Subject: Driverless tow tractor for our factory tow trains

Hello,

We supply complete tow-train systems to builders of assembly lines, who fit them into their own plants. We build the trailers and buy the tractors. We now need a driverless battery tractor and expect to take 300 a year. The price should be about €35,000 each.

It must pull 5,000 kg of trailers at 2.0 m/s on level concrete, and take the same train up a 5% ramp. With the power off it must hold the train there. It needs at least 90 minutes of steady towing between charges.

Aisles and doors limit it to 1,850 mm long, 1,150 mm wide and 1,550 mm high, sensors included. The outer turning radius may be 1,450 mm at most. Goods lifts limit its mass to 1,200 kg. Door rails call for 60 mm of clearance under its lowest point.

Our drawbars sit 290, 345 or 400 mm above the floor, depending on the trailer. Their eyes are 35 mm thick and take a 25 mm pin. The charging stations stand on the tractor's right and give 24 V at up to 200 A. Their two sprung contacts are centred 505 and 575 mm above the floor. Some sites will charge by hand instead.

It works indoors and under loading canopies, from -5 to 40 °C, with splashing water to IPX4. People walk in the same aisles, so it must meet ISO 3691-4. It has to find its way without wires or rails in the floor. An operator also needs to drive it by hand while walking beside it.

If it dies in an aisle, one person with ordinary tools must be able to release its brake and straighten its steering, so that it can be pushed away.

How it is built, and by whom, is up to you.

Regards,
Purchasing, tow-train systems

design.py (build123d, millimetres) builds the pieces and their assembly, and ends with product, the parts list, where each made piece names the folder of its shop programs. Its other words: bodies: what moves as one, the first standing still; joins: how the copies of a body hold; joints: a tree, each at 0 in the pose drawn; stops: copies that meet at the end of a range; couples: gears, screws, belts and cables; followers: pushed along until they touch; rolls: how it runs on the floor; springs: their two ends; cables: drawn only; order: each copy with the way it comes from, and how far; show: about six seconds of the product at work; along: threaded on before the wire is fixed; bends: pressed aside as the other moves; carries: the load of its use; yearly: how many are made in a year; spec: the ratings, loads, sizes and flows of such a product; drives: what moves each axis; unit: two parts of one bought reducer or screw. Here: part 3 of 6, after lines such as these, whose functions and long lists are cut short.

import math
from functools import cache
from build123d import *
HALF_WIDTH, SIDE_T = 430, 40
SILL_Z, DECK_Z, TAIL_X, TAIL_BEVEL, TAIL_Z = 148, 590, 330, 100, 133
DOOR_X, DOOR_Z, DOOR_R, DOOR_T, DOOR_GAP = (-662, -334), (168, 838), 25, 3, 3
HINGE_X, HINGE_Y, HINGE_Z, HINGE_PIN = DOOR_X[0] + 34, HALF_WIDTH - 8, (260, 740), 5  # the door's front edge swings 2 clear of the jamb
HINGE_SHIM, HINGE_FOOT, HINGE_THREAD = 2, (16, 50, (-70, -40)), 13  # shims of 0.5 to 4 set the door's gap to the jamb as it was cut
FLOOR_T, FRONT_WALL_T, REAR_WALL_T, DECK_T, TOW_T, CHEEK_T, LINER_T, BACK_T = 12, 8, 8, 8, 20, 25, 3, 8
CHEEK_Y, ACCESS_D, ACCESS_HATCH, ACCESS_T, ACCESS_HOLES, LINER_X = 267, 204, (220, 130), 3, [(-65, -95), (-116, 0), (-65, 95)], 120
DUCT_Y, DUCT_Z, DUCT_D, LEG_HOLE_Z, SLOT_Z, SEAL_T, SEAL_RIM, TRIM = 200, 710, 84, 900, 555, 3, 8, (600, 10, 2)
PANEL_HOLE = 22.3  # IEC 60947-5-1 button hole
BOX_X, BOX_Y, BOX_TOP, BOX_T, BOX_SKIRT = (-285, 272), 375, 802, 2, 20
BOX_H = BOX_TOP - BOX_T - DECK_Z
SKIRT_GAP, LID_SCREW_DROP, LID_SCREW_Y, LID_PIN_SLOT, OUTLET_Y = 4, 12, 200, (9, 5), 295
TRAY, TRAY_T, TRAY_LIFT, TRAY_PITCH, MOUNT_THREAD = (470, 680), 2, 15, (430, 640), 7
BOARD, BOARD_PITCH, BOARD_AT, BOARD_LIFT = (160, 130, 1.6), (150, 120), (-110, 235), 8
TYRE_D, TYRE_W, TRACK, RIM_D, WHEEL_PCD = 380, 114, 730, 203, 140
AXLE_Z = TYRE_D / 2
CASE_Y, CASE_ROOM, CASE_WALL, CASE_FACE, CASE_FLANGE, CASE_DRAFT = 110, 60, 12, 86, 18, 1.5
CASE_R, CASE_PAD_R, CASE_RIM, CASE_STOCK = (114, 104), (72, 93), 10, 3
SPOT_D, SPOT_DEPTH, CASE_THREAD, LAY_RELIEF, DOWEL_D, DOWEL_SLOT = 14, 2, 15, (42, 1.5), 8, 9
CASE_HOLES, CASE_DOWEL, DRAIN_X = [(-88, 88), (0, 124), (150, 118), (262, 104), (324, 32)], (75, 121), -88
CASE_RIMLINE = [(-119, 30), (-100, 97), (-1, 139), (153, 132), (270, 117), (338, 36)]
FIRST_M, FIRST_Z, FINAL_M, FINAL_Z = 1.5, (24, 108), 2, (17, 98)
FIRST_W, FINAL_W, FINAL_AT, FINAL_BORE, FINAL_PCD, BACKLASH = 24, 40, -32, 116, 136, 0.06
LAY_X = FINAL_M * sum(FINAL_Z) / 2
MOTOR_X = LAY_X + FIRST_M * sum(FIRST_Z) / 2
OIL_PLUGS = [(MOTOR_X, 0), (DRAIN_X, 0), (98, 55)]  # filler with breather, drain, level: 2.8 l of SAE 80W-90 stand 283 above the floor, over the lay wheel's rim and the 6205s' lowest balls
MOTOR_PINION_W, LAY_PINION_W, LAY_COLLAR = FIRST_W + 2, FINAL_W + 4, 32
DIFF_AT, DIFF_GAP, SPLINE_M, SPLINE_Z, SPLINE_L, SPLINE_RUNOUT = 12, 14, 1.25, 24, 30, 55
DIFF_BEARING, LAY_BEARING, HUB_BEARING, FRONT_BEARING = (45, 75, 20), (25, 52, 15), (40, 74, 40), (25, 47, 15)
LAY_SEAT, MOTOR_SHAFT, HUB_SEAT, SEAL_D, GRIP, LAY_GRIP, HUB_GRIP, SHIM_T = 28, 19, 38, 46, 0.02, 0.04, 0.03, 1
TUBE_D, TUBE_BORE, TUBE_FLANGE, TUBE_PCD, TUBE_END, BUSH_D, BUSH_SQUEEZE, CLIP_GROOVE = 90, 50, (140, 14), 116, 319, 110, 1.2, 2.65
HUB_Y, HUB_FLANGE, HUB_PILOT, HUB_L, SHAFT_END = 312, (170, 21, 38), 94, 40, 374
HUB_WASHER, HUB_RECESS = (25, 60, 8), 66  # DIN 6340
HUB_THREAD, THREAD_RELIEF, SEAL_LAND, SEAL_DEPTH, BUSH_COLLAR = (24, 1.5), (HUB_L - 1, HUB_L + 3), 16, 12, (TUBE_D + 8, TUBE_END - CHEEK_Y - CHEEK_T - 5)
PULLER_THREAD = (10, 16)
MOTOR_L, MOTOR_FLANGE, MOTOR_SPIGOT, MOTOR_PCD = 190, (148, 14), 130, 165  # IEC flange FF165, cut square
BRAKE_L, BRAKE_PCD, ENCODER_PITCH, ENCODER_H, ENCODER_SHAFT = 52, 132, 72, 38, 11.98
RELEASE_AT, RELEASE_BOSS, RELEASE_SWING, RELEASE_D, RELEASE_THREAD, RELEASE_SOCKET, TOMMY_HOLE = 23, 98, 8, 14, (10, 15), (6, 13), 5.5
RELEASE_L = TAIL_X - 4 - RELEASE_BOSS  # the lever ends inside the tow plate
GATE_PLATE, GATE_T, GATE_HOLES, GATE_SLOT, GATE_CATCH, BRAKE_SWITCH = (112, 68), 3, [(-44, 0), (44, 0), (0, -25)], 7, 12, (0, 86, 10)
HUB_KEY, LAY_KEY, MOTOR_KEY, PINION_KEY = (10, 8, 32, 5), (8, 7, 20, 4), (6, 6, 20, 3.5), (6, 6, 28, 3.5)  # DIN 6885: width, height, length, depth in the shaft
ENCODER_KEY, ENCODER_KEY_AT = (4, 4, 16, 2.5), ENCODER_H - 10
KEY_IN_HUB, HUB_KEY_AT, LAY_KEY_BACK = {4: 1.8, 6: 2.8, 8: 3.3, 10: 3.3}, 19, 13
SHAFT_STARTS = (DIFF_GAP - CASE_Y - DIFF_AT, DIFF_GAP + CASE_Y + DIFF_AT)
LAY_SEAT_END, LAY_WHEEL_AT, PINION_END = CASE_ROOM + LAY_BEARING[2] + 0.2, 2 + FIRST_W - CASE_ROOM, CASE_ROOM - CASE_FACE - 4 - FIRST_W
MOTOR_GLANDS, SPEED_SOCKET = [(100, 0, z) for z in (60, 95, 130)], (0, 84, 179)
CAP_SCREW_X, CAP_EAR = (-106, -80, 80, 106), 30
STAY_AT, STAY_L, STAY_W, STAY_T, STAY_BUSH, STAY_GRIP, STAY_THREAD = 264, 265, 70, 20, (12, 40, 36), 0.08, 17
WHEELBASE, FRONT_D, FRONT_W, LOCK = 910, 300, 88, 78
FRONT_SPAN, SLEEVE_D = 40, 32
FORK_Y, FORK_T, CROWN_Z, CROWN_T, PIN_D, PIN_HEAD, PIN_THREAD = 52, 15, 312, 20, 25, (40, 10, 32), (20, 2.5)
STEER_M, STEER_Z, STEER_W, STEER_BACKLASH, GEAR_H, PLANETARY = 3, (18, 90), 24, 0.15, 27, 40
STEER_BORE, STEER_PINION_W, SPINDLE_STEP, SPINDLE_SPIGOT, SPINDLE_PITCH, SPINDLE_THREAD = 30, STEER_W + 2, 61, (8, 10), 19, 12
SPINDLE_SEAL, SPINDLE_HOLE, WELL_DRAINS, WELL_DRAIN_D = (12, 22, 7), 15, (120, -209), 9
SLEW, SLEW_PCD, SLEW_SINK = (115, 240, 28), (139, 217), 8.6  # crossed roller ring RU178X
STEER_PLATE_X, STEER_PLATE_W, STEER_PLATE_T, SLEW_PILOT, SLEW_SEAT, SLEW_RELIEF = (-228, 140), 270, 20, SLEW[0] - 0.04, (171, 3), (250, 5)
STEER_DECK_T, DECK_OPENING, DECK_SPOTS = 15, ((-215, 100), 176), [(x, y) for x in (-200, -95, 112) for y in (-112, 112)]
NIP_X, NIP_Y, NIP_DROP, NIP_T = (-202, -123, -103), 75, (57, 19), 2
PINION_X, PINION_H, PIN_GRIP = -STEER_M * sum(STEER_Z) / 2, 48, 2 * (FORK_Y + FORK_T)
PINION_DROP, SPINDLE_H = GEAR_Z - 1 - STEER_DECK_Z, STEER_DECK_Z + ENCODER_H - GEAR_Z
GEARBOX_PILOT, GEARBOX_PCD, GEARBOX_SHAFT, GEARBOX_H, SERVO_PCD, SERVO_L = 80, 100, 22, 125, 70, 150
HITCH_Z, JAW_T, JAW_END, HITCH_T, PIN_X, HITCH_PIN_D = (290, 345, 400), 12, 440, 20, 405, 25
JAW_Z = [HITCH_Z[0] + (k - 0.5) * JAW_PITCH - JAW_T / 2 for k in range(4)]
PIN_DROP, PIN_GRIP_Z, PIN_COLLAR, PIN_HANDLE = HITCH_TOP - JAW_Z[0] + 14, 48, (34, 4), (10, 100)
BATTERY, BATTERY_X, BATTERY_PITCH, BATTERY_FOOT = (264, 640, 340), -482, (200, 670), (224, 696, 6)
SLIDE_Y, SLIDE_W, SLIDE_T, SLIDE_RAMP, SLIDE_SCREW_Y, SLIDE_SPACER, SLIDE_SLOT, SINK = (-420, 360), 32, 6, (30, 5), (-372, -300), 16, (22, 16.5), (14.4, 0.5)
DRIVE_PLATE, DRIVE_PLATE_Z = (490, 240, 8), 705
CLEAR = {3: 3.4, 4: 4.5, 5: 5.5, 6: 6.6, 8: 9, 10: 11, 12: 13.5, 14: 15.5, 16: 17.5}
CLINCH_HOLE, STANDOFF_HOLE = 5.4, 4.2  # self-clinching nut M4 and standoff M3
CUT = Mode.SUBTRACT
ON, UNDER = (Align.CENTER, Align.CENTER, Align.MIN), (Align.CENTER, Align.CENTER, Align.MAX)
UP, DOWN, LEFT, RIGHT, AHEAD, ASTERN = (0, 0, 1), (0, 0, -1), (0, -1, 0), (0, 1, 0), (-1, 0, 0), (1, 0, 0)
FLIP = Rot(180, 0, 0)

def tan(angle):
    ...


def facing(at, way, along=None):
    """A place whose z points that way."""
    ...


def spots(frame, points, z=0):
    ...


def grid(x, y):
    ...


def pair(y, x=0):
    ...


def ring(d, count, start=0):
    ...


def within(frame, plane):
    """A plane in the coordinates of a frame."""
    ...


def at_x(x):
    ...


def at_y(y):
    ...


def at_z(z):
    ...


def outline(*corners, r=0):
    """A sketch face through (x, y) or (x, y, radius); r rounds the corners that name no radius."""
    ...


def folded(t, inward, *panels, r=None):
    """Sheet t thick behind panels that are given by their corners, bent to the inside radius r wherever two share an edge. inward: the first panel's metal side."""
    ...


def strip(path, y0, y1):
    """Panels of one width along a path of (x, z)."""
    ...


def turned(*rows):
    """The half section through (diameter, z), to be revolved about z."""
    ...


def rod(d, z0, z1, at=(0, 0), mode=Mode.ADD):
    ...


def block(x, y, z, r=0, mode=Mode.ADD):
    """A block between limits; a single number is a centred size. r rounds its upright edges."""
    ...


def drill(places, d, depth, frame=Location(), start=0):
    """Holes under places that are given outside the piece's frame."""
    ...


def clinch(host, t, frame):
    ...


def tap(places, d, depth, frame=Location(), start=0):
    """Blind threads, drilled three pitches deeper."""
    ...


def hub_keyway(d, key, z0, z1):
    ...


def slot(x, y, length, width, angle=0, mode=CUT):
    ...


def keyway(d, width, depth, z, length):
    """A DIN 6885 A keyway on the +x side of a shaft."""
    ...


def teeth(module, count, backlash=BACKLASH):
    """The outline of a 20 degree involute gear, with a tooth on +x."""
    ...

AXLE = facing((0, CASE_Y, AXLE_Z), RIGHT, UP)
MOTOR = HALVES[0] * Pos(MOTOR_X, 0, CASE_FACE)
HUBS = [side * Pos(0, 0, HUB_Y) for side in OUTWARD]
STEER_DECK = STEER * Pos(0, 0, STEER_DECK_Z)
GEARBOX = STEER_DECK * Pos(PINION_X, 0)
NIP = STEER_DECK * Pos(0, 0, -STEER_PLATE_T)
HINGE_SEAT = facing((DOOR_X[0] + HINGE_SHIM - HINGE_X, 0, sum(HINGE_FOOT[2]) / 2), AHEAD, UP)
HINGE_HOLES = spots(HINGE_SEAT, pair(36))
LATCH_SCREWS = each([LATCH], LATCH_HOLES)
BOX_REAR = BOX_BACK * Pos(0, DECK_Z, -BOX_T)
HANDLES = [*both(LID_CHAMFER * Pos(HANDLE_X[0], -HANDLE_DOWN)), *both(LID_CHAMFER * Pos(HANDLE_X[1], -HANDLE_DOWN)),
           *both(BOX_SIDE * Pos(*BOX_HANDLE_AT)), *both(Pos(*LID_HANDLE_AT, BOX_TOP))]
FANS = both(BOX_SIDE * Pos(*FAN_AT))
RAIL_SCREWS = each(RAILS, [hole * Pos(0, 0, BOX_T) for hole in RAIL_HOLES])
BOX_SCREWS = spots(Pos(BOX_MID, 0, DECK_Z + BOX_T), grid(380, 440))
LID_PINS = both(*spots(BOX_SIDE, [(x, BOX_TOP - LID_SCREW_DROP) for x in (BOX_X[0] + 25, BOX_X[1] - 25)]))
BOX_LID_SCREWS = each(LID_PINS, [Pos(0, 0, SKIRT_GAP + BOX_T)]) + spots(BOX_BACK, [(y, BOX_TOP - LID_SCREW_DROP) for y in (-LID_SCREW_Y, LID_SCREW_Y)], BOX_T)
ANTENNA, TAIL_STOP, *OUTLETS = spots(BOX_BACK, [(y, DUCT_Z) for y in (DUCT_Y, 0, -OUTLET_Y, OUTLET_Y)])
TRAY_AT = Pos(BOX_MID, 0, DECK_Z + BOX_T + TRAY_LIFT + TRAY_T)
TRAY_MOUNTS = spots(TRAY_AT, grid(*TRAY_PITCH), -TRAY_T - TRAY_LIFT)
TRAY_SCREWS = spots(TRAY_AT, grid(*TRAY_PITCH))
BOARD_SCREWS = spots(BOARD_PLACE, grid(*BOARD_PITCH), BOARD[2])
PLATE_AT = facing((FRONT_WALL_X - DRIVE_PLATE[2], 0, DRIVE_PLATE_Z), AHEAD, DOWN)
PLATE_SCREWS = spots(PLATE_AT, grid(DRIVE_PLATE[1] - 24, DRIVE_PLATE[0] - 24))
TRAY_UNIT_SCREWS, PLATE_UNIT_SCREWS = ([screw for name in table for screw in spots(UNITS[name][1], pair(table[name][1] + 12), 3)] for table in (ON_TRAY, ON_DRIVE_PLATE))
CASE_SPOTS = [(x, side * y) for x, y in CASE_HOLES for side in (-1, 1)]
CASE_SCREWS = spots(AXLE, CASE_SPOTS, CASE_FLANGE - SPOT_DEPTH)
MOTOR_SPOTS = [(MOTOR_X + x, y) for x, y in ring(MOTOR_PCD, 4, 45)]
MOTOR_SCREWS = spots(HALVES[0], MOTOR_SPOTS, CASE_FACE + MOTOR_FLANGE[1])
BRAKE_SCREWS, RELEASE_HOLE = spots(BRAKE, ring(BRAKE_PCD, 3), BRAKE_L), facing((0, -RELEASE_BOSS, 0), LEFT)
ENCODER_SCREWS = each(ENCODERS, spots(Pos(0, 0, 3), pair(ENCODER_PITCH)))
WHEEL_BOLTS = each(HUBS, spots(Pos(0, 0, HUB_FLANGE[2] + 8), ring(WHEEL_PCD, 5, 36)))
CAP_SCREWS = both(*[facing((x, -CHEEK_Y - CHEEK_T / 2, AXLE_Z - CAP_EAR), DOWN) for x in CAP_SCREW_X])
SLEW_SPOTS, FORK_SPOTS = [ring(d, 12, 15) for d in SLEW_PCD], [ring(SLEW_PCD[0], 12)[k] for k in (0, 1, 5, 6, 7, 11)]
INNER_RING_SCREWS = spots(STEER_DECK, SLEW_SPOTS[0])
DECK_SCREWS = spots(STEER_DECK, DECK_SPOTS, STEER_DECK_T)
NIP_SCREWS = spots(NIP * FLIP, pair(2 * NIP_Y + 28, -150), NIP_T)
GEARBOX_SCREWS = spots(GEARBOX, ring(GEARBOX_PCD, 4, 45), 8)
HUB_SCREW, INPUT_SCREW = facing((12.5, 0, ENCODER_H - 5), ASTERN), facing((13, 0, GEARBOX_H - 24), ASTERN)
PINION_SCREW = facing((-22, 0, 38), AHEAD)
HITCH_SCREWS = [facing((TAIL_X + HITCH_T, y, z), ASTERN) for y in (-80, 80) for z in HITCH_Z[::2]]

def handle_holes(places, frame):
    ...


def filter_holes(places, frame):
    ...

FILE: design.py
def make_box_body():
    frame = Pos(0, 0, DECK_Z)
    with BuildPart() as body:
        add(folded(BOX_T, UP, [(x, y, 0) for x, y in ((BOX_X[0], -BOX_Y), (BOX_X[1], -BOX_Y), (BOX_X[1], BOX_Y), (BOX_X[0], BOX_Y))],
                   *[[(BOX_X[0], y, 0), (BOX_X[1], y, 0), (BOX_X[1], y, BOX_H - 2), (BOX_X[0], y, BOX_H - 2)] for y in (-BOX_Y, BOX_Y)]))
        handle_holes(HANDLES[4:6], frame)
        filter_holes(FANS, frame)
        drill(RAIL_SCREWS + TRAY_MOUNTS, CLEAR[6], BOX_T, frame)
        drill(BOX_SCREWS, CLEAR[8], BOX_T, frame)
        with BuildSketch(*[within(frame, Plane(pin)) for pin in LID_PINS[:2]]):
            SlotOverall(*LID_PIN_SLOT)
        extrude(amount=-2 * BOX_Y, mode=CUT)
    return body.part


def box_end(height, holes):
    inner = BOX_Y - BOX_T
    with BuildPart() as end:
        with BuildSketch():
            add(outline((-inner, BOX_T, BOX_T), (inner, BOX_T, BOX_T), (inner, height), (-inner, height)))
            for y, d in holes:
                with Locations((y, DUCT_Z - DECK_Z)):
                    Circle(d / 2, mode=CUT)
        extrude(amount=BOX_T)
    return end.part


def make_box_front():
    return box_end(BOX_H, [(-DUCT_Y, DUCT_D), (DUCT_Y, DUCT_D)])


def make_box_rear():
    blank = box_end(BOX_H - 2, [(place.position.Y, PANEL_HOLE) for place in (ANTENNA, TAIL_STOP)])
    with BuildPart() as rear:
        add(blank)
        filter_holes(OUTLETS, BOX_REAR)
        clinch("Box rear-1", BOX_T, BOX_REAR)
    return rear.part


def make_box_lid():
    """It drops on with room at the sides and the front. Two screws draw its rear skirt against the box; four more sit in its side skirts and stand in the walls' slots as pins."""
    frame, (x0, x1), y = Pos(0, 0, BOX_TOP), (BOX_X[0] - SKIRT_GAP - BOX_T, BOX_X[1] + BOX_T), BOX_Y + SKIRT_GAP + BOX_T
    top = [Vector(x0, -y), Vector(x1, -y), Vector(x1, y), Vector(x0, y)]
    skirts = []
    for a, b in zip(top, top[1:] + top[:1]):
        gap = (b - a).normalized() * (BOX_T + 0.5) * (a.X == b.X)
        skirts.append([a + gap, b - gap, b - gap - Vector(0, 0, BOX_SKIRT), a + gap - Vector(0, 0, BOX_SKIRT)])
    with BuildPart() as lid:
        add(folded(BOX_T, DOWN, top, *skirts))
        handle_holes(HANDLES[6:], frame)
        drill(BOX_LID_SCREWS[4:], CLEAR[5], BOX_T, frame)
        clinch("Box lid-1", BOX_T, frame)
    return lid.part


def make_tray():
    x, y = TRAY[0] / 2, TRAY[1] / 2
    with BuildPart() as tray:
        add(folded(TRAY_T, DOWN, *strip([(-x, 18), (-x, 0), (x, 0), (x, 18)], -y, y)[1::-1], strip([(x, 0), (x, 18)], -y, y)[0]))
        drill(TRAY_SCREWS, CLEAR[6], TRAY_T, TRAY_AT)
        clinch("Electronics tray-1", TRAY_T, TRAY_AT)
        drill(BOARD_SCREWS, STANDOFF_HOLE, BOARD_LIFT + 5, TRAY_AT)
    return tray.part


def make_drive_plate():
    with BuildPart() as plate:
        with BuildSketch():
            RectangleRounded(DRIVE_PLATE[1], DRIVE_PLATE[0], 8)
        extrude(amount=-DRIVE_PLATE[2])
        drill(PLATE_SCREWS, CLEAR[8], DRIVE_PLATE[2], PLATE_AT)
        drill(PLATE_UNIT_SCREWS, 6, DRIVE_PLATE[2] + 3, PLATE_AT)
    return plate.part


def make_battery_slide():
    """It is screwed at its ramp only and free to grow with heat; steel spacers in its slots carry the battery's screws."""
    start, end = SLIDE_Y
    with BuildPart() as slide:
        with BuildSketch(Plane.YZ):
            add(outline((start, -SLIDE_T), (end, -SLIDE_T), (end, 0), (start + SLIDE_RAMP[0], 0), (start, -SLIDE_RAMP[1])))
        extrude(amount=SLIDE_W / 2, both=True)
        with BuildSketch():
            for x, y in pair(BATTERY_PITCH[1]):
                slot(x, y, *SLIDE_SLOT, 90, Mode.ADD)
        extrude(amount=-SLIDE_T, mode=CUT)
        with Locations(*[(0, y) for y in SLIDE_SCREW_Y]):
            CounterSinkHole(CLEAR[6] / 2, SINK[0] / 2, SLIDE_T, 90)
    return slide.part


def make_relay_board():
    with BuildPart() as board:
        with BuildSketch():
            Rectangle(*BOARD[:2])
            with Locations(*grid(*BOARD_PITCH)):
                Circle(1.6, mode=CUT)
        extrude(amount=BOARD[2])
    return board.part


# ---------------------------------------------------------------- drive axle

def case_outline(radii, grow=0):
    """The hull of two circles, on the axle and on the motor."""
    big, small = radii[0] + grow, radii[1] + grow
    slope = (big - small) / MOTOR_X
    a, b = (Vector(x + r * slope, r * math.sqrt(1 - slope**2)) for x, r in ((0, big), (MOTOR_X, small)))
    c, d = Vector(b.X, -b.Y), Vector(a.X, -a.Y)
    return Face(Wire([Edge.make_line(b, a), Edge.make_three_point_arc(a, (-big, 0), d), Edge.make_line(d, c), Edge.make_three_point_arc(c, (MOTOR_X + small, 0), b)]))


@cache
def case_room(stock=0):
    with BuildPart() as room:
        extrude(at_z(-stock) * case_outline(CASE_R, stock * tan(CASE_DRAFT) - CASE_RIM), CASE_ROOM + stock, taper=CASE_DRAFT)
        fillet(room.edges().group_by(Axis.Z)[-1], 3)
    return room.part


@cache
def case_casting(stock=0):
    """One casting gives both halves; stock lies on the joint face and the outer face."""
    lean, room = tan(CASE_DRAFT), case_room(stock)
    with BuildPart() as casting:
        extrude(at_z(-stock) * case_outline(CASE_R, stock * lean), CASE_ROOM + CASE_WALL + stock, taper=CASE_DRAFT)
        fillet(casting.edges().group_by(Axis.Z)[-1], 4)
        extrude(at_z(CASE_ROOM + CASE_WALL) * case_outline(CASE_PAD_R), CASE_FACE - CASE_ROOM - CASE_WALL + stock, taper=CASE_DRAFT)
        extrude(at_z(-stock) * outline(*[(x, s * y) for s in (1, -1) for x, y in CASE_RIMLINE[::s]], r=14), CASE_FLANGE + stock, taper=CASE_DRAFT)
        fillet(casting.faces().filter_by(Plane.XY).filter_by_position(Axis.Z, 1, CASE_FLANGE + 1)[0].inner_wires()[0].edges(), 2.5)
        with Locations((DRAIN_X + 8, 0, CASE_ROOM + CASE_WALL)):
            Cone(22, 22 - (CASE_FACE - CASE_ROOM - CASE_WALL + stock) * lean, CASE_FACE - CASE_ROOM - CASE_WALL + stock, align=ON)
        fillet(casting.faces().filter_by(Plane.XY).filter_by_position(Axis.Z, CASE_ROOM + 1, CASE_FACE - 1)[0].inner_wires()[0].edges(), 2.5)
        add(room, mode=CUT)
    return casting.part


def case_half():
    """What both halves share: the bearing seats, the dowels and the axle tube's threads. No screw breaks into the oil room, and faces and plugs are set with sealant."""
    add(case_casting())
    rod(DIFF_BEARING[1], 0, CASE_FACE, mode=CUT)
    rod(LAY_BEARING[1], 0, LAY_SEAT_END, (LAY_X, 0), CUT)
    rod(LAY_RELIEF[0], 0, LAY_SEAT_END + LAY_RELIEF[1], (LAY_X, 0), CUT)
    for side in (-1, 1):
        rod(DOWEL_D, 0, CASE_FLANGE, (CASE_DOWEL[0], side * CASE_DOWEL[1]), CUT)
    tap(spots(Pos(0, 0, CASE_FACE), ring(TUBE_PCD, 6, 30)), 10, CASE_THREAD)


def make_motor_case():
    case_casting()
    with BuildPart() as case:
        case_half()
        rod(MOTOR_SPIGOT, 0, CASE_FACE, (MOTOR_X, 0), CUT)
        tap(spots(Pos(0, 0, CASE_FACE), MOTOR_SPOTS), 10, CASE_THREAD)
        drill(spots(FLIP, CASE_SPOTS), 8, CASE_FLANGE)
    return case.part


def make_cover_case():
    case_casting()
    with BuildPart() as case:
        case_half()
        with BuildSketch():
            slot(*CASE_DOWEL, DOWEL_SLOT, DOWEL_D, 90, Mode.ADD)  # one dowel locates, the other only stops the turn
        extrude(amount=CASE_FLANGE, mode=CUT)
        drill(CASE_SCREWS, CLEAR[8], CASE_FLANGE, AXLE)
        drill(CASE_SCREWS, SPOT_D, 0, AXLE, start=-SPOT_DEPTH - 3)
        tap([Pos(STAY_AT, 0, CASE_FACE)], STAY_BUSH[0], STAY_THREAD)
        drill(spots(Pos(0, 0, CASE_FACE), OIL_PLUGS), 12, CASE_FACE - CASE_ROOM)
    return case.part


def axle_tube(length):
    seat = length - (TUBE_END - HUB_Y) - HUB_BEARING[2]
    clip, collar, spigot = seat + HUB_BEARING[2], length - BUSH_COLLAR[1], DIFF_BEARING[1] - 0.04
    nose = CASE_ROOM + DIFF_BEARING[2] + SHIM_T - CASE_FACE
    with BuildPart() as tube:
        revolve(turned((66, nose), (spigot - 1, nose), (spigot, nose + 0.5), (spigot, TUBE_FLANGE[1]), (TUBE_D - 8, TUBE_FLANGE[1]), (TUBE_D, TUBE_FLANGE[1] + 4), (TUBE_D, collar), (BUSH_COLLAR[0], collar),
                       (BUSH_COLLAR[0], length), (HUB_BEARING[1] + 2, length), (HUB_BEARING[1], length - 1), (HUB_BEARING[1], clip + CLIP_GROOVE), (77, clip + CLIP_GROOVE), (77, clip), (HUB_BEARING[1], clip),
                       (HUB_BEARING[1], seat), (66, seat), (66, seat - 3), (62, seat - 4), (62, seat - SEAL_DEPTH), (TUBE_BORE, seat - SEAL_DEPTH), (TUBE_BORE, nose + 4), (66, nose + 4)), Axis.Z)
    return tube.part


def make_tube_flange():
    """It is welded into the groove at the tube's shoulder, then faced and drilled."""
    with BuildPart() as flange:
        with BuildSketch():
            Circle(TUBE_FLANGE[0] / 2)
            Circle(DIFF_BEARING[1] / 2 + 0.2, mode=CUT)
        extrude(amount=TUBE_FLANGE[1])
        drill(spots(Pos(0, 0, TUBE_FLANGE[1]), ring(TUBE_PCD, 6, 30)), CLEAR[10], TUBE_FLANGE[1])
    return flange.part


def make_left_axle_tube():
    return axle_tube(TUBE_END + CASE_Y - CASE_FACE)


def make_right_axle_tube():
    return axle_tube(TUBE_END - CASE_Y - CASE_FACE)


def half_shaft(start):
    hub, end, seat = HUB_Y - start, SHAFT_END - start, HUB_BEARING[0] + GRIP
    (near, far), thread, land = (hub + z for z in THREAD_RELIEF), HUB_THREAD[0], hub - HUB_BEARING[2] - SEAL_LAND
    with BuildPart() as shaft:
        revolve(turned((0, 0), (26.5, 0), (26.5, SPLINE_RUNOUT - 5), (33, SPLINE_RUNOUT), (33, 90), (40, 97), (40, land - 6), (SEAL_D, land), (SEAL_D, land + SEAL_LAND), (seat, land + SEAL_LAND),
                       (seat, hub - 1.5), (HUB_SEAT + HUB_GRIP, hub - 0.5), (HUB_SEAT + HUB_GRIP, near - 1), (HUB_SEAT - 2, near), (thread - 2.4, near), (thread - 2.4, far),
                       (thread, far), (thread, end - 1.2), (thread - 2.4, end), (0, end)), Axis.Z)
        extrude(teeth(SPLINE_M, SPLINE_Z), SPLINE_L)
        keyway(HUB_SEAT, HUB_KEY[0], HUB_KEY[3], hub + HUB_KEY_AT, HUB_KEY[2])
        tap([Pos(0, 0, end)], *PULLER_THREAD)  # a draw bolt pulls bearing and hub on, so that no force goes into the differential
    return shaft.part


def make_left_half_shaft():
    return half_shaft(SHAFT_STARTS[0])


def make_right_half_shaft():
    return half_shaft(SHAFT_STARTS[1])


def make_wheel_hub():
    d, back, face = HUB_FLANGE
    with BuildPart() as hub:
        revolve(turned((HUB_SEAT, 0.5), (HUB_SEAT + 1, 0), (50, 0), (50, 3), (60, 10), (60, back, 4), (d, back), (d, face), (HUB_PILOT - 0.1, face), (HUB_PILOT - 0.1, 49), (HUB_PILOT - 2.1, 50),
                       (HUB_RECESS + 1, 50), (HUB_RECESS, 49.5), (HUB_RECESS, HUB_L), (HUB_SEAT, HUB_L)), Axis.Z)
        hub_keyway(HUB_SEAT, HUB_KEY, 0, HUB_L)
        drill(WHEEL_BOLTS[:5], 12, face + 8 - back, HUBS[0])
    return hub.part


def make_final_wheel():
    with BuildPart() as wheel:
        extrude(teeth(FINAL_M, FINAL_Z[1]), FINAL_W)
        revolve(turned((0, 0), (FINAL_BORE, 0), (FINAL_BORE, FINAL_W - 1), (FINAL_BORE + 2, FINAL_W), (0, FINAL_W)), Axis.Z, mode=CUT)
        tap(spots(Pos(0, 0, FINAL_W), ring(FINAL_PCD, 8)), 10, 23)
    return wheel.part


def make_layshaft():
    seat, end, wheel = LAY_BEARING[0] + 0.01, CASE_ROOM + LAY_BEARING[2], LAY_SEAT + LAY_GRIP
    with BuildPart() as shaft:
        revolve(turned((0, 4.5 - end), (5.2, -end), (seat - 1, -end), (seat, 0.5 - end), (seat, 0.5 - CASE_ROOM), (wheel - 1, 0.5 - CASE_ROOM), (wheel, 1 - CASE_ROOM), (wheel, LAY_COLLAR - 2), (32, LAY_COLLAR), (32, CASE_ROOM),
                       (seat, CASE_ROOM), (seat, end - 0.5), (seat - 1, end), (5.2, end), (0, end - 4.5)), Axis.Z)
        extrude(at_z(LAY_WHEEL_AT) * teeth(FINAL_M, FINAL_Z[0]), LAY_PINION_W)
        keyway(LAY_SEAT, LAY_KEY[0], LAY_KEY[3], LAY_WHEEL_AT - LAY_KEY_BACK, LAY_KEY[2])
    return shaft.part


def make_lay_wheel():
    with BuildPart() as wheel:
        extrude(teeth(FIRST_M, FIRST_Z[1]), FIRST_W)
        rod(33, -2, 0)
        revolve(turned((0, -2), (LAY_SEAT, -2), (LAY_SEAT, FIRST_W - 0.5), (LAY_SEAT + 1, FIRST_W), (0, FIRST_W)), Axis.Z, mode=CUT)
        hub_keyway(LAY_SEAT, LAY_KEY, -2, FIRST_W)
    return wheel.part


def make_motor_pinion():
    with BuildPart() as pinion:
        extrude(teeth(FIRST_M, FIRST_Z[0]), MOTOR_PINION_W)
        revolve(turned((0, 0), (MOTOR_SHAFT, 0), (MOTOR_SHAFT, MOTOR_PINION_W - 0.5), (MOTOR_SHAFT + 1, MOTOR_PINION_W), (0, MOTOR_PINION_W)), Axis.Z, mode=CUT)
        hub_keyway(MOTOR_SHAFT, MOTOR_KEY, 0, MOTOR_PINION_W)
    return pinion.part

def make_release_lever():
    thread, length = RELEASE_THREAD
    with BuildPart() as lever:
        revolve(turned((0, -length), (thread - 2, -length), (thread, 1 - length), (thread, -3), (thread - 2.3, -3), (thread - 2.3, 0), (RELEASE_D, 0),
                       (RELEASE_D, RELEASE_L - 0.5), (RELEASE_D - 1, RELEASE_L), (0, RELEASE_L)), Axis.Z)
        tap([Pos(0, 0, RELEASE_L)], *RELEASE_SOCKET)
        drill([facing((RELEASE_D / 2, 0, RELEASE_L - 60), ASTERN)], TOMMY_HOLE, RELEASE_D)  # for a tommy bar
    return lever.part


def make_axle_cap():
    reach, belly = CAP_SCREW_X[-1] + 18, BUSH_D / 2 + 17
    with BuildPart() as cap:
        with BuildSketch():
            add(outline((-reach, 0), (-reach, -CAP_EAR, 4), (-66, -CAP_EAR), (-34, -belly, 30), (34, -belly, 30), (66, -CAP_EAR), (reach, -CAP_EAR, 4), (reach, 0)))
            Circle(BUSH_D / 2, mode=CUT)
        extrude(amount=CHEEK_T)
        drill(CAP_SCREWS[:4], CLEAR[14], CAP_EAR, at_y(-CHEEK_Y).location * Pos(0, AXLE_Z))
    return cap.part


def make_torque_stay():
    """A level link with a rubber bush in each eye: it takes 3.4 kN at peak torque, and leaves the axle free to rise in its bushes."""
    with BuildPart() as stay:
        with BuildSketch():
            slot(0, STAY_L / 2, STAY_L + STAY_W, STAY_W, 90, Mode.ADD)
            with Locations((0, 0), (0, STAY_L)):
                Circle(STAY_BUSH[1] / 2, mode=CUT)
        extrude(amount=STAY_T)
    return stay.part


# ---------------------------------------------------------------- steering and hitch

def make_fork_crown():
    with BuildPart() as crown:
        with BuildSketch():
            add(outline((-88, -82, 25), (-88, 82, 25), (75, 82, 25), (110, 20, 15), (178, 20, 5), (178, -20, 5), (110, -20, 15), (75, -82, 25)))
        extrude(amount=CROWN_T)
        drill(spots(FLIP, FORK_SPOTS), CLEAR[8], CROWN_T)
        drill(spots(FLIP, pair(SPINDLE_PITCH)), CLEAR[5], CROWN_T)
        rod(SPINDLE_SPIGOT[0], 0, CROWN_T, mode=CUT)
    return crown.part


def make_fork_leg():
    rise = CROWN_Z - FRONT_D / 2
    with BuildPart() as leg:
        with BuildSketch():
            add(outline((-62, rise), (-30, -34, 28), (30, -34, 28), (62, rise)))
            Circle(PIN_D / 2, mode=CUT)
        extrude(amount=FORK_T)
    return leg.part


def make_front_axle():
    d, (head, high, flats), thread = PIN_D - 0.04, PIN_HEAD, PIN_THREAD[0]
    with BuildPart() as pin:
        revolve(turned((0, high), (head - 2, high), (head, high - 1), (head, 0), (d, 0), (d, 5 - PIN_GRIP), (d - 2, 4 - PIN_GRIP), (thread, 4 - PIN_GRIP),
                       (thread, -28 - PIN_GRIP), (thread - 3.6, -30 - PIN_GRIP), (0, -30 - PIN_GRIP)), Axis.Z)
        for side in (-1, 1):
            with Locations((side * (flats / 2 + 5), 0, 0)):
                Box(10, head, high, align=ON, mode=CUT)
    return pin.part


def axle_sleeve(length):
    with BuildPart() as sleeve:
        revolve(turned((PIN_D + 0.2, 0), (SLEEVE_D - 1, 0), (SLEEVE_D, 1), (SLEEVE_D, length - 1), (SLEEVE_D - 1, length), (PIN_D + 0.2, length)), Axis.Z)
    return sleeve.part


def make_wheel_spacer():
    return axle_sleeve(FORK_Y - FRONT_SPAN / 2 - FRONT_BEARING[2] - SHIM_T)


def make_distance_sleeve():
    """With its shim it stands between the cones and carries the nut's clamp, 50 kN at 200 N m, past the rollers."""
    return axle_sleeve(FRONT_SPAN - SHIM_T)


def make_steering_gear():
    with BuildPart() as gear:
        extrude(teeth(STEER_M, STEER_Z[1], STEER_BACKLASH), STEER_W)
        rod(SLEW[1] + 14, STEER_W, GEAR_H)
        revolve(turned((0, 0), (STEER_BORE, 0), (STEER_BORE, STEER_W - 2), (186, STEER_W - 2), (186, STEER_W), (SLEW[1] + 0.05, STEER_W), (SLEW[1] + 0.05, GEAR_H - 0.5), (SLEW[1] + 1.05, GEAR_H), (0, GEAR_H)), Axis.Z, mode=CUT)
        drill(spots(Pos(0, 0, STEER_W), SLEW_SPOTS[1] + FORK_SPOTS), 8, STEER_W)
    return gear.part


def make_steering_pinion():
    with BuildPart() as pinion:
        extrude(teeth(STEER_M, STEER_Z[0], STEER_BACKLASH), STEER_PINION_W)
        rod(44, STEER_PINION_W, PINION_H)
        revolve(turned((0, 0), (GEARBOX_SHAFT, 0), (GEARBOX_SHAFT, PINION_H - 0.5), (GEARBOX_SHAFT + 1, PINION_H), (0, PINION_H)), Axis.Z, mode=CUT)
        hub_keyway(GEARBOX_SHAFT, PINION_KEY, 0, PINION_H)
        drill([PINION_SCREW], 6, 14)
    return pinion.part


def make_encoder_spindle():
    """Two screws beside its spigot lock it to the crown, and a key drives the encoder. It also centres the fork under the steering gear."""
    pilot, shoulder, spigot, foot = STEER_BORE - 0.04, SPINDLE_H - SPINDLE_STEP, SPINDLE_SPIGOT[0] - 0.03, -SPINDLE_SPIGOT[1]
    with BuildPart() as spindle:
        revolve(turned((0, foot), (spigot - 1, foot), (spigot, foot + 0.5), (spigot, 0), (pilot, 0), (pilot, shoulder - 1), (pilot - 2, shoulder), (ENCODER_SHAFT, shoulder),
                       (ENCODER_SHAFT, SPINDLE_H - 0.5), (11, SPINDLE_H), (0, SPINDLE_H)), Axis.Z)
        keyway(ENCODER_SHAFT, ENCODER_KEY[0], ENCODER_KEY[3], SPINDLE_H - ENCODER_H + ENCODER_KEY_AT, ENCODER_KEY[2])
        tap(spots(FLIP, pair(SPINDLE_PITCH)), 5, SPINDLE_THREAD)
    return spindle.part


def make_steering_plate():
    """The ring's seat and spigot and the gearbox's pilot are cut in one set-up, and nothing is welded to it: so the mesh keeps its backlash."""
    low = -STEER_PLATE_T
    seat, relief = low + SLEW_SEAT[1], low + SLEW_RELIEF[1]
    with BuildPart() as plate:
        block(STEER_PLATE_X, STEER_PLATE_W, (low, 0), 15)
        revolve(turned((SLEW_PILOT - 1, low), (SLEW_PILOT, low + 0.5), (SLEW_PILOT, seat), (SLEW_SEAT[0], seat), (SLEW_SEAT[0], relief), (SLEW_RELIEF[0], relief), (SLEW_RELIEF[0], low)), Axis.Z, mode=CUT)
        rod(SPINDLE_HOLE, low, 0, mode=CUT)
        rod(SPINDLE_SEAL[1], -SPINDLE_SEAL[2], 0, mode=CUT)
        drill(spots(Location(), pair(*WELL_DRAINS)), WELL_DRAIN_D, STEER_PLATE_T)  # they drain the deck's opening, clear of bearing and gears
        drill([GEARBOX], GEARBOX_PILOT, STEER_PLATE_T, STEER_DECK)
        drill(INNER_RING_SCREWS, CLEAR[8], STEER_PLATE_T, STEER_DECK)
        drill(DECK_SCREWS, 10, STEER_DECK_T + STEER_PLATE_T, STEER_DECK)
        drill(GEARBOX_SCREWS + NIP_SCREWS, 6, STEER_PLATE_T + 8, STEER_DECK)
        tap(ENCODER_SCREWS[2:], 4, 11, STEER_DECK)
    return plate.part


def make_pinion_guard():
    (front, low, high), drop, ledge = NIP_X, -NIP_DROP[0], -NIP_DROP[1]
    sides = [[(front + 4, y, drop), (low, y, drop), (low, y, ledge), (high, y, ledge), (high, y, -NIP_T), (front + 4, y, -NIP_T)] for y in (-NIP_Y, NIP_Y)]
    flanges = [[(front + 4, s * NIP_Y, -NIP_T), (high, s * NIP_Y, -NIP_T), (high, s * (NIP_Y + 26), -NIP_T), (front + 4, s * (NIP_Y + 26), -NIP_T)] for s in (-1, 1)]
    with BuildPart() as guard:
        add(folded(NIP_T, UP, [(front, -NIP_Y, drop), (low, -NIP_Y, drop), (low, NIP_Y, drop), (front, NIP_Y, drop)], *sides, *flanges,
                   [(front, 4 - NIP_Y, drop), (front, NIP_Y - 4, drop), (front, NIP_Y - 4, -4), (front, 4 - NIP_Y, -4)]))
        drill(NIP_SCREWS, CLEAR[6], NIP_T, NIP)
    return guard.part


def make_hitch_plate():
    with BuildPart() as plate:
        with BuildSketch():
            add(outline((-108, JAW_Z[0] - 10), (108, JAW_Z[0] - 10), (108, JAW_Z[-1]), (-108, JAW_Z[-1]), r=6))
        extrude(amount=HITCH_T)
        drill(HITCH_SCREWS, CLEAR[16], HITCH_T, at_x(TAIL_X).location)
    return plate.part


def hitch_jaw(latch):
    root, end = TAIL_X + HITCH_T * (not latch) - PIN_X, JAW_END - PIN_X
    with BuildPart() as jaw:
        with BuildSketch():
            add(outline((root, -58), (end, -32, 28), (end, 32, 28), (root, 58)))
            Circle(HITCH_PIN_D / 2 + 0.5, mode=CUT)
        extrude(amount=JAW_T)
        if latch:
            drill(LATCH_SCREWS, 4, 16 + JAW_T, Pos(PIN_X, 0, JAW_Z[-1]))
    return jaw.part


def make_hitch_jaw():
    return hitch_jaw(False)


def make_top_jaw():
    return hitch_jaw(True)


def make_hitch_pin():
    with BuildPart() as pin:
        revolve(turned((0, -PIN_DROP), (16, -PIN_DROP), (HITCH_PIN_D, 10 - PIN_DROP), (HITCH_PIN_D, 0), (PIN_COLLAR[0] - 3, 0), (PIN_COLLAR[0], 2), PIN_COLLAR, (22, PIN_COLLAR[1]), (22, 60), (19, 62), (0, 62)), Axis.Z)
        drill([facing((0, 12, PIN_GRIP_Z), RIGHT)], PIN_HANDLE[0], 24)
    return pin.part


# ---------------------------------------------------------------- bought parts

@cache
def make_screw(standard, d, length):
    """ISO 4762 cap screw, ISO 7380 button screw, ISO 10642 countersunk screw or ISO 4026 set screw."""
    tip, key = min(0.12 * d, 0.6), {3: 2.5, 4: 3, 5: 4, 6: 5, 8: 6, 10: 8, 12: 10, 14: 12, 16: 14}[d]
    shank = [(0, -length), (d - 2 * tip, -length), (d, tip - length), (d, 0)]
    if standard == "ISO4762":
        head, top = {3: 5.5, 4: 7, 5: 8.5, 6: 10, 8: 13, 10: 16}.get(d, 1.5 * d), d
        rows = [(head, 0), (head, 0.9 * d), (0.9 * head, d), (0, d)]
    elif standard == "ISO7380":
        head, top, key = {3: 5.7, 4: 7.6, 5: 9.5, 6: 10.5}[d], 0.55 * d, {3: 2, 4: 2.5, 5: 3, 6: 4}[d]
        rows = [(head, 0), (head, 0.08 * d), (0.85 * head, 0.3 * d), (0.45 * head, top), (0, top)]
    elif standard == "ISO10642":
        top, key, shank, rows = 0, 2 * d / 3, [*shank[:3], (d, -0.62 * d)], [(2.24 * d, 0), (0, 0)]
    else:
        top, key, rows = 0, d / 2, [(0, 0)]
    with BuildPart() as screw:
        revolve(turned(*shank, *rows), Axis.Z)
        with BuildSketch(at_z(top)):
            RegularPolygon(key / 2, 6, major_radius=False)
        extrude(amount=-0.55 * (top or d), mode=CUT)
    return screw.part


def make_nut(d, flats, height, insert=0):
    with BuildPart() as nut:
        with BuildSketch():
            RegularPolygon(flats / 2, 6, major_radius=False)
        extrude(amount=height)
        if insert:
            revolve(turned((0, height), (0.94 * flats, height), (0.8 * flats, height + insert), (0, height + insert)), Axis.Z)
        rod(d, 0, height + insert, mode=CUT)
    return nut.part


@cache
def make_ring(bore, outside, width):
    """A washer, seal, spacer or bearing ring."""
    with BuildPart() as part:
        rod(outside, 0, width)
        rod(bore, 0, width, mode=CUT)
    return part.part


def make_inner_ring(bore, outside, width):
    return make_ring(bore, bore + 0.32 * (outside - bore), width)


def make_outer_ring(bore, outside, width):
    return make_ring(bore + 0.32 * (outside - bore) + 0.6, outside, width)


def taper_race(bore, outside, width, rows):
    """Where rollers and cup meet, as (diameter, z); a single row is large at z = 0."""
    large, small = (bore + share * (outside - bore) for share in (0.78, 0.52))
    return [(large, 0), (small, width)] if rows == 1 else [(large, 0), (small, width / 2), (large, width)]


def make_cone(bore, outside, width, rows=1):
    """A taper bearing's inner ring with its rollers."""
    race, shoulder = taper_race(bore, outside, width, rows), bore + 0.35 * (outside - bore)
    with BuildPart() as cone:
        revolve(turned((bore, 0), *race, (bore, width)), Axis.Z)
        for z in (0, width - 1):
            revolve(turned((shoulder, z), (outside, z), (outside, z + 1), (shoulder, z + 1)), Axis.Z, mode=CUT)
    return cone.part


def make_cup(bore, outside, width, rows=1):
    with BuildPart() as cup:
        revolve(turned((outside, 0), *[(d + 0.04, z) for d, z in taper_race(bore, outside, width, rows)], (outside, width)), Axis.Z)
    return cup.part


def make_dowel(d, length):
    with BuildPart() as dowel:
        rod(d, 0, length)
        chamfer(dowel.edges().filter_by(GeomType.CIRCLE), d / 10)
    return dowel.part


def make_grooved_pin():
    d, length = PIN_HANDLE
    pin = make_dowel(d, length)
    with BuildPart() as grooved:
        add(pin)
        rod(d + 0.08, length / 3, 2 * length / 3)  # the swollen grooves
    return grooved.part


def make_clinch_nut():
    with BuildPart() as nut:
        revolve(turned((4, -0.9), (CLINCH_HOLE, -0.9), (CLINCH_HOLE, 0), (7.9, 0), (7.9, 2), (4, 2)), Axis.Z)
    return nut.part


def make_key(width, height, length, depth):
    with BuildPart() as key:
        with BuildSketch(at_x(-depth)):
            SlotOverall(length, width, rotation=90)
        extrude(amount=height)
    return key.part


def make_circlip():
    with BuildPart() as clip:
        rod(77, 0, 2.5)
        rod(66, 0, 2.5, mode=CUT)
        block((0, 40), 14, (0, 2.5), mode=CUT)
    return clip.part


def make_plug():
    with BuildPart() as plug:
        with BuildSketch():
            RegularPolygon(8.5, 6, major_radius=False)
        extrude(amount=8)
        rod(12, -12, 0)
    return plug.part


def make_axle_bush():
    """As it is before the cap squeezes it."""
    free = BUSH_D + 2 * BUSH_SQUEEZE
    with BuildPart() as bush:
        revolve(turned((TUBE_D, -5), (BUSH_D + 12, -5), (BUSH_D + 12, 0), (free, 0), (free, CHEEK_T), (BUSH_D + 12, CHEEK_T), (BUSH_D + 12, CHEEK_T + 5), (TUBE_D, CHEEK_T + 5)), Axis.Z)
        block((-70, 0), 140, 100, mode=CUT)
    return bush.part


def make_stay_bush():
    bore, outside, length = STAY_BUSH[0], STAY_BUSH[1] + STAY_GRIP, STAY_BUSH[2]
    near, far = (length - STAY_T) / 2, (length + STAY_T) / 2
    with BuildPart() as bush:
        revolve(turned((bore + 0.2, 0), (24, 0), (24, near - 3), (outside - 4, near), (outside, near), (outside, far), (outside - 4, far), (24, far + 3), (24, length), (bore + 0.2, length)), Axis.Z)
    return bush.part


def make_tyre(d, width, rim):
    with BuildPart() as tyre:
        revolve(turned((rim, 6 - width / 2), (rim + 14, 6 - width / 2), (rim + 14, -width / 2), (d - 4, -width / 2, 8), (d, 0, 600), (d - 4, width / 2, 8), (rim + 14, width / 2),
                       (rim + 14, width / 2 - 6), (rim, width / 2 - 6)), Axis.Z)
    return tyre.part


def make_rear_rim():
    edge, disc = TYRE_W / 2, HUB_Y + HUB_FLANGE[2] - TRACK / 2
    with BuildPart() as rim:
        revolve(turned((HUB_PILOT, disc), (184, disc, 6), (184, -edge, 4), (RIM_D + 12, -edge, 2), (RIM_D + 12, 6 - edge), (RIM_D, 6 - edge), (RIM_D, edge - 6), (RIM_D + 12, edge - 6),
                       (RIM_D + 12, edge, 2), (184, edge, 4), (184, disc + 8, 6), (HUB_PILOT, disc + 8)), Axis.Z)
        drill(spots(Pos(0, 0, disc + 8), ring(WHEEL_PCD, 5, 36)), CLEAR[12], 8)
    return rim.part


def make_front_rim():
    edge = FRONT_W / 2
    half = [(40, FRONT_SPAN / 2), (FRONT_BEARING[1], FRONT_SPAN / 2), (FRONT_BEARING[1], edge - 1), (62, edge - 1), (62, 5), (115, 5), (115, edge), (139, edge), (139, edge - 6), (127, edge - 6)]
    with BuildPart() as rim:
        revolve(turned(*half, *[(d, -z) for d, z in half[::-1]]), Axis.Z)
    return rim.part


def make_hub_cap():
    bore, plug, top = HUB_RECESS - 3, HUB_RECESS + 0.2, SHAFT_END - HUB_Y + 3
    with BuildPart() as cap:
        revolve(turned((bore, 43), (HUB_RECESS - 0.5, 43), (plug, 44), (plug, 50), (HUB_PILOT, 50), (HUB_PILOT, top, 4), (0, top), (0, top - 2), (bore, top - 2)), Axis.Z)
    return cap.part


def make_differential_cage():
    flange, end, seat = FINAL_AT + FINAL_W, CASE_ROOM + DIFF_BEARING[2], DIFF_BEARING[0]
    with BuildPart() as cage:
        revolve(turned((34, -end), (seat, -end), (seat, -CASE_ROOM), (54, -CASE_ROOM), (54, FINAL_AT + 2), (FINAL_BORE - 0.03, FINAL_AT + 2), (FINAL_BORE - 0.03, flange), (156, flange), (156, flange + 10),
                       (FINAL_BORE, flange + 10), (FINAL_BORE, 54, 8), (54, 54), (54, CASE_ROOM), (seat, CASE_ROOM), (seat, end), (34, end), (34, DIFF_AT + 32), (96, DIFF_AT + 32),
                       (96, DIFF_AT - 32), (34, DIFF_AT - 32)), Axis.Z)
        drill(spots(Pos(0, 0, flange + 10), ring(FINAL_PCD, 8)), CLEAR[10], 10)
    return cage.part


def make_side_gear():
    with BuildPart() as gear:
        revolve(turned((0, 0), (46, 0), (78, 10), (70, 17.9), (0, 17.9)), Axis.Z)
        extrude(teeth(SPLINE_M, SPLINE_Z, 0), 18, mode=CUT)
    return gear.part


def make_planet_bevels():
    with BuildPart() as planets:
        revolve(turned((0, -48), (16, -48), (16, -44), (34, -44), (47.8, -39), (27.8, -23), (16, -23), (16, 23), (27.8, 23), (47.8, 39), (34, 44), (16, 44), (16, 48), (0, 48)), Axis.Z)
        with Locations(Rot(0, 90, 0)):
            Cylinder(48, 100, mode=Mode.INTERSECT)
    return planets.part


def make_traction_stator():
    with BuildPart() as motor:
        block(MOTOR_FLANGE[0], MOTOR_FLANGE[0], (0, MOTOR_FLANGE[1]), 14)
        rod(60, 0, MOTOR_FLANGE[1], mode=CUT)
        revolve(turned((40, -4), (MOTOR_SPIGOT - 0.04, -4), (MOTOR_SPIGOT - 0.04, 0), (MOTOR_FLANGE[0] - 1, 0), (MOTOR_FLANGE[0] - 1, MOTOR_L), (30.1, MOTOR_L), (30.1, 168), (140, 168), (140, 155), (92, 155),
                       (92, 35), (140, 35), (140, 24), (30.1, 24), (30.1, 3), (40, 3)), Axis.Z)
        with BuildSketch(at_z(24)):
            with PolarLocations(0, 4):
                with PolarLocations(78, 5, -30, 60, endpoint=True):
                    Rectangle(14, 5)
        extrude(amount=144)
        block((70, 92), 44, (42, 148))
        with Locations(*[facing(gland, ASTERN) for gland in MOTOR_GLANDS]):
            Cylinder(11, 10, align=UNDER)
        with Locations(facing(SPEED_SOCKET, RIGHT)):
            Cylinder(6, 12, align=UNDER)
        drill(MOTOR_SCREWS, CLEAR[10], MOTOR_FLANGE[1], MOTOR)
        drill(spots(Pos(0, 0, MOTOR_L), ring(BRAKE_PCD, 3)), 6, 12)
    return motor.part


def make_traction_rotor():
    tail = MOTOR_L + BRAKE_L
    with BuildPart() as rotor:
        revolve(turned((0, PINION_END + 0.5), (MOTOR_SHAFT - GRIP, PINION_END + 0.5), (MOTOR_SHAFT - GRIP, PINION_END + FIRST_W + 2), (25, PINION_END + FIRST_W + 2), (25, 4), (30, 4), (30, 24.1), (40, 24.1), (40, 35),
                       (91, 35), (91, 155), (40, 155), (40, 167.9), (30, 167.9), (30, MOTOR_L - 1), (MOTOR_SHAFT - GRIP, MOTOR_L - 1), (MOTOR_SHAFT - GRIP, tail - 4), (ENCODER_SHAFT, tail - 4),
                       (ENCODER_SHAFT, tail + ENCODER_H), (0, tail + ENCODER_H)), Axis.Z)
        for z in (PINION_END + 13, MOTOR_L + 14):
            keyway(MOTOR_SHAFT, MOTOR_KEY[0], MOTOR_KEY[3], z, MOTOR_KEY[2])
        keyway(ENCODER_SHAFT, ENCODER_KEY[0], ENCODER_KEY[3], tail + ENCODER_KEY_AT, ENCODER_KEY[2])
        rod(8, PINION_END, PINION_END + 19, mode=CUT)
    return rotor.part


def make_brake_body():
    with BuildPart() as brake:
        revolve(turned((50, 0), (150, 0), (150, BRAKE_L), (28, BRAKE_L), (28, 27), (50, 27), (50, 14.1), (116, 14.1), (116, 4.9), (50, 4.9)), Axis.Z)
        with Locations(*[facing((x * 74, 0, RELEASE_AT), (x, 0, 0)) for x in (-1, 1)]):
            Cylinder(4, 9, align=ON)
        with Locations(facing(BRAKE_SWITCH, RIGHT, ASTERN)):
            Box(24, 12, 14, align=UNDER)  # release monitoring switch
        drill(spots(Pos(0, 0, BRAKE_L), ring(BRAKE_PCD, 3)), CLEAR[6], BRAKE_L)
        drill(spots(Pos(0, 0, BRAKE_L), pair(ENCODER_PITCH)), 4, 8)
    return brake.part


def make_release_yoke():
    with BuildPart() as yoke:
        rod(166, -7, 7)
        rod(156, -7, 7, mode=CUT)
        block(170, (9, 85), 14, mode=CUT)
        block(20, (-RELEASE_BOSS, -80), 14)
        drill([facing((85, 0, 0), ASTERN)], 8.1, 170)
        drill([RELEASE_HOLE], RELEASE_THREAD[0], 16)
    return yoke.part


def make_brake_disc():
    with BuildPart() as disc:
        revolve(turned((MOTOR_SHAFT, 3), (40, 3), (40, 5), (112, 5), (112, 14), (40, 14), (40, 25), (MOTOR_SHAFT, 25)), Axis.Z)
        hub_keyway(MOTOR_SHAFT, MOTOR_KEY, 0, 30)
    return disc.part


def make_encoder_body():
    with BuildPart() as encoder:
        rod(58, 0, 27)
        block(14, ENCODER_PITCH + 12, (0, 3), 4)
        revolve(turned((0, 0), (20.1, 0), (20.1, 8), (40, 8), (40, 12), (20.1, 12), (20.1, 27), (0, 27)), Axis.Z, mode=CUT)
        block((20, 42), 14, (8, 22), 2)
        drill(spots(Pos(0, 0, 3), pair(ENCODER_PITCH)), CLEAR[4], 3)
    return encoder.part


def make_encoder_hub():
    """The key drives it; the set screw bears on the key and holds it endwise."""
    with BuildPart() as hub:
        revolve(turned((ENCODER_SHAFT, 1), (20, 1), (20, 9), (38, 9), (38, 11), (20, 11), (20, 28), (25, 28), (25, ENCODER_H), (ENCODER_SHAFT, ENCODER_H)), Axis.Z)
        hub_keyway(ENCODER_SHAFT, ENCODER_KEY, 0, ENCODER_H)
        drill([HUB_SCREW], 4, 8, start=-1)
    return hub.part


def make_slewing_inner():
    with BuildPart() as race:
        revolve(turned((SLEW[0], 0), (177.6, 0), (177.6, 7), (191.6, 14), (177.6, 21), (177.6, SLEW[2]), (SLEW[0], SLEW[2])), Axis.Z)
        drill(spots(Pos(0, 0, SLEW[2]), SLEW_SPOTS[0]), 8, SLEW[2])
    return race.part


def make_slewing_outer():
    with BuildPart() as race:
        revolve(turned((SLEW[1], 0), (SLEW[1], SLEW[2]), (177.7, SLEW[2]), (177.7, 21), (191.7, 14), (177.7, 7), (177.7, 0)), Axis.Z)
        for d, depth in ((CLEAR[8], SLEW[2]), (14, SLEW_SINK)):
            drill(spots(Pos(0, 0, SLEW[2]), SLEW_SPOTS[1]), d, depth)
    return race.part


def make_gearbox_housing():
    with BuildPart() as housing:
        block(90, 90, (0, 8), 8)
        rod(84, 0, GEARBOX_H - 20)
        rod(GEARBOX_PILOT - 0.04, -4, 0)
        block(62, 62, (GEARBOX_H - 20, GEARBOX_H), 5)
        revolve(turned((0, -4), (35.1, -4), (35.1, 30), (70, 30), (70, 85), (26.1, 85), (26.1, GEARBOX_H - 4), (50, GEARBOX_H - 4), (50, GEARBOX_H), (0, GEARBOX_H)), Axis.Z, mode=CUT)
        drill(spots(Pos(0, 0, 8), ring(GEARBOX_PCD, 4, 45)), CLEAR[6], 8)
        drill([INPUT_SCREW], 7, 2, start=-35)
        drill(spots(Pos(0, 0, GEARBOX_H), ring(SERVO_PCD, 4, 45)), 5, 12)
    return housing.part


def make_gearbox_output():
    with BuildPart() as shaft:
        revolve(turned((0, PINION_DROP + 10), (GEARBOX_SHAFT - GRIP, PINION_DROP + 10), (GEARBOX_SHAFT - GRIP, PINION_DROP + PINION_H), (35, PINION_DROP + PINION_H), (35, 30.1), (68, 30.1), (68, 80), (17, 80), (17, 55), (0, 55)), Axis.Z)
        keyway(GEARBOX_SHAFT, PINION_KEY[0], PINION_KEY[3], PINION_DROP + 28, PINION_KEY[2])
    return shaft.part


def make_gearbox_input():
    with BuildPart() as sun:
        revolve(turned((0, 56), (16, 56), (16, 82), (32, 82), (32, 84.9), (26, 84.9), (26, GEARBOX_H - 6), (14, GEARBOX_H - 6), (14, GEARBOX_H - 31), (0, GEARBOX_H - 31)), Axis.Z)
        drill([INPUT_SCREW], 4, 8)
    return sun.part


def make_servo_stator():
    with BuildPart() as servo:
        block(60, 60, (0, 6), 4)
        rod(60, 0, SERVO_L)
        rod(49.96, -3, 0)
        block((20, 40), 20, (70, 140), 3)
        revolve(turned((0, -3), (17.1, -3), (17.1, 14), (31, 14), (31, 90), (12.1, 90), (12.1, SERVO_L), (0, SERVO_L)), Axis.Z, mode=CUT)
        drill(spots(Pos(0, 0, 6), ring(SERVO_PCD, 4, 45)), CLEAR[5], 6)
    return servo.part


def make_servo_rotor():
    """With the power off, a hex key in its tail winds the steering round against the holding brake: 5 turns for 9 degrees."""
    with BuildPart() as rotor:
        revolve(turned((0, -30), (14, -30), (14, -3), (17, -3), (17, 14.1), (30, 14.1), (30, 89.9), (12, 89.9), (12, SERVO_L), (0, SERVO_L)), Axis.Z)
        with BuildSketch(at_z(SERVO_L)):
            RegularPolygon(3, 6, major_radius=False)
        extrude(amount=-8, mode=CUT)
        block((6.5, 8), 14, (-30, -8), mode=CUT)  # flat for the set screw
    return rotor.part


def make_hinge_bracket():
    foot, skin, (thick, high, (back, front)) = HINGE_SEAT.position.X, HALF_WIDTH - DOOR_T - HINGE_Y, HINGE_FOOT
    knuckle = skin - 0.5
    with BuildPart() as bracket:
        with BuildSketch(Plane.XZ.offset(-9)):
            add(outline((foot, front), (-skin, front), (-skin, knuckle, knuckle), (skin - 1, knuckle, knuckle), (skin - 1, back, 6), (foot, back)))
        extrude(amount=18)
        block((foot, foot + thick), high, (back, front))
        block(30, 6.2, (-12, 10), mode=CUT)
        with Locations(Rot(90, 0, 0)):
            Cylinder(HINGE_PIN / 2, 18)
        drill(HINGE_HOLES, 6, HINGE_THREAD)
    return bracket.part


def make_hinge_leaf():
    skin = HALF_WIDTH - DOOR_T - HINGE_Y
    with BuildPart() as leaf:
        with BuildSketch(Plane.XZ):
            add(outline((-skin, skin, skin), (-skin, -skin, skin), (20, -skin), (45, skin - 3), (45, skin)))
            Circle(HINGE_PIN / 2 + 0.03, mode=CUT)
        extrude(amount=3, both=True)
    return leaf.part
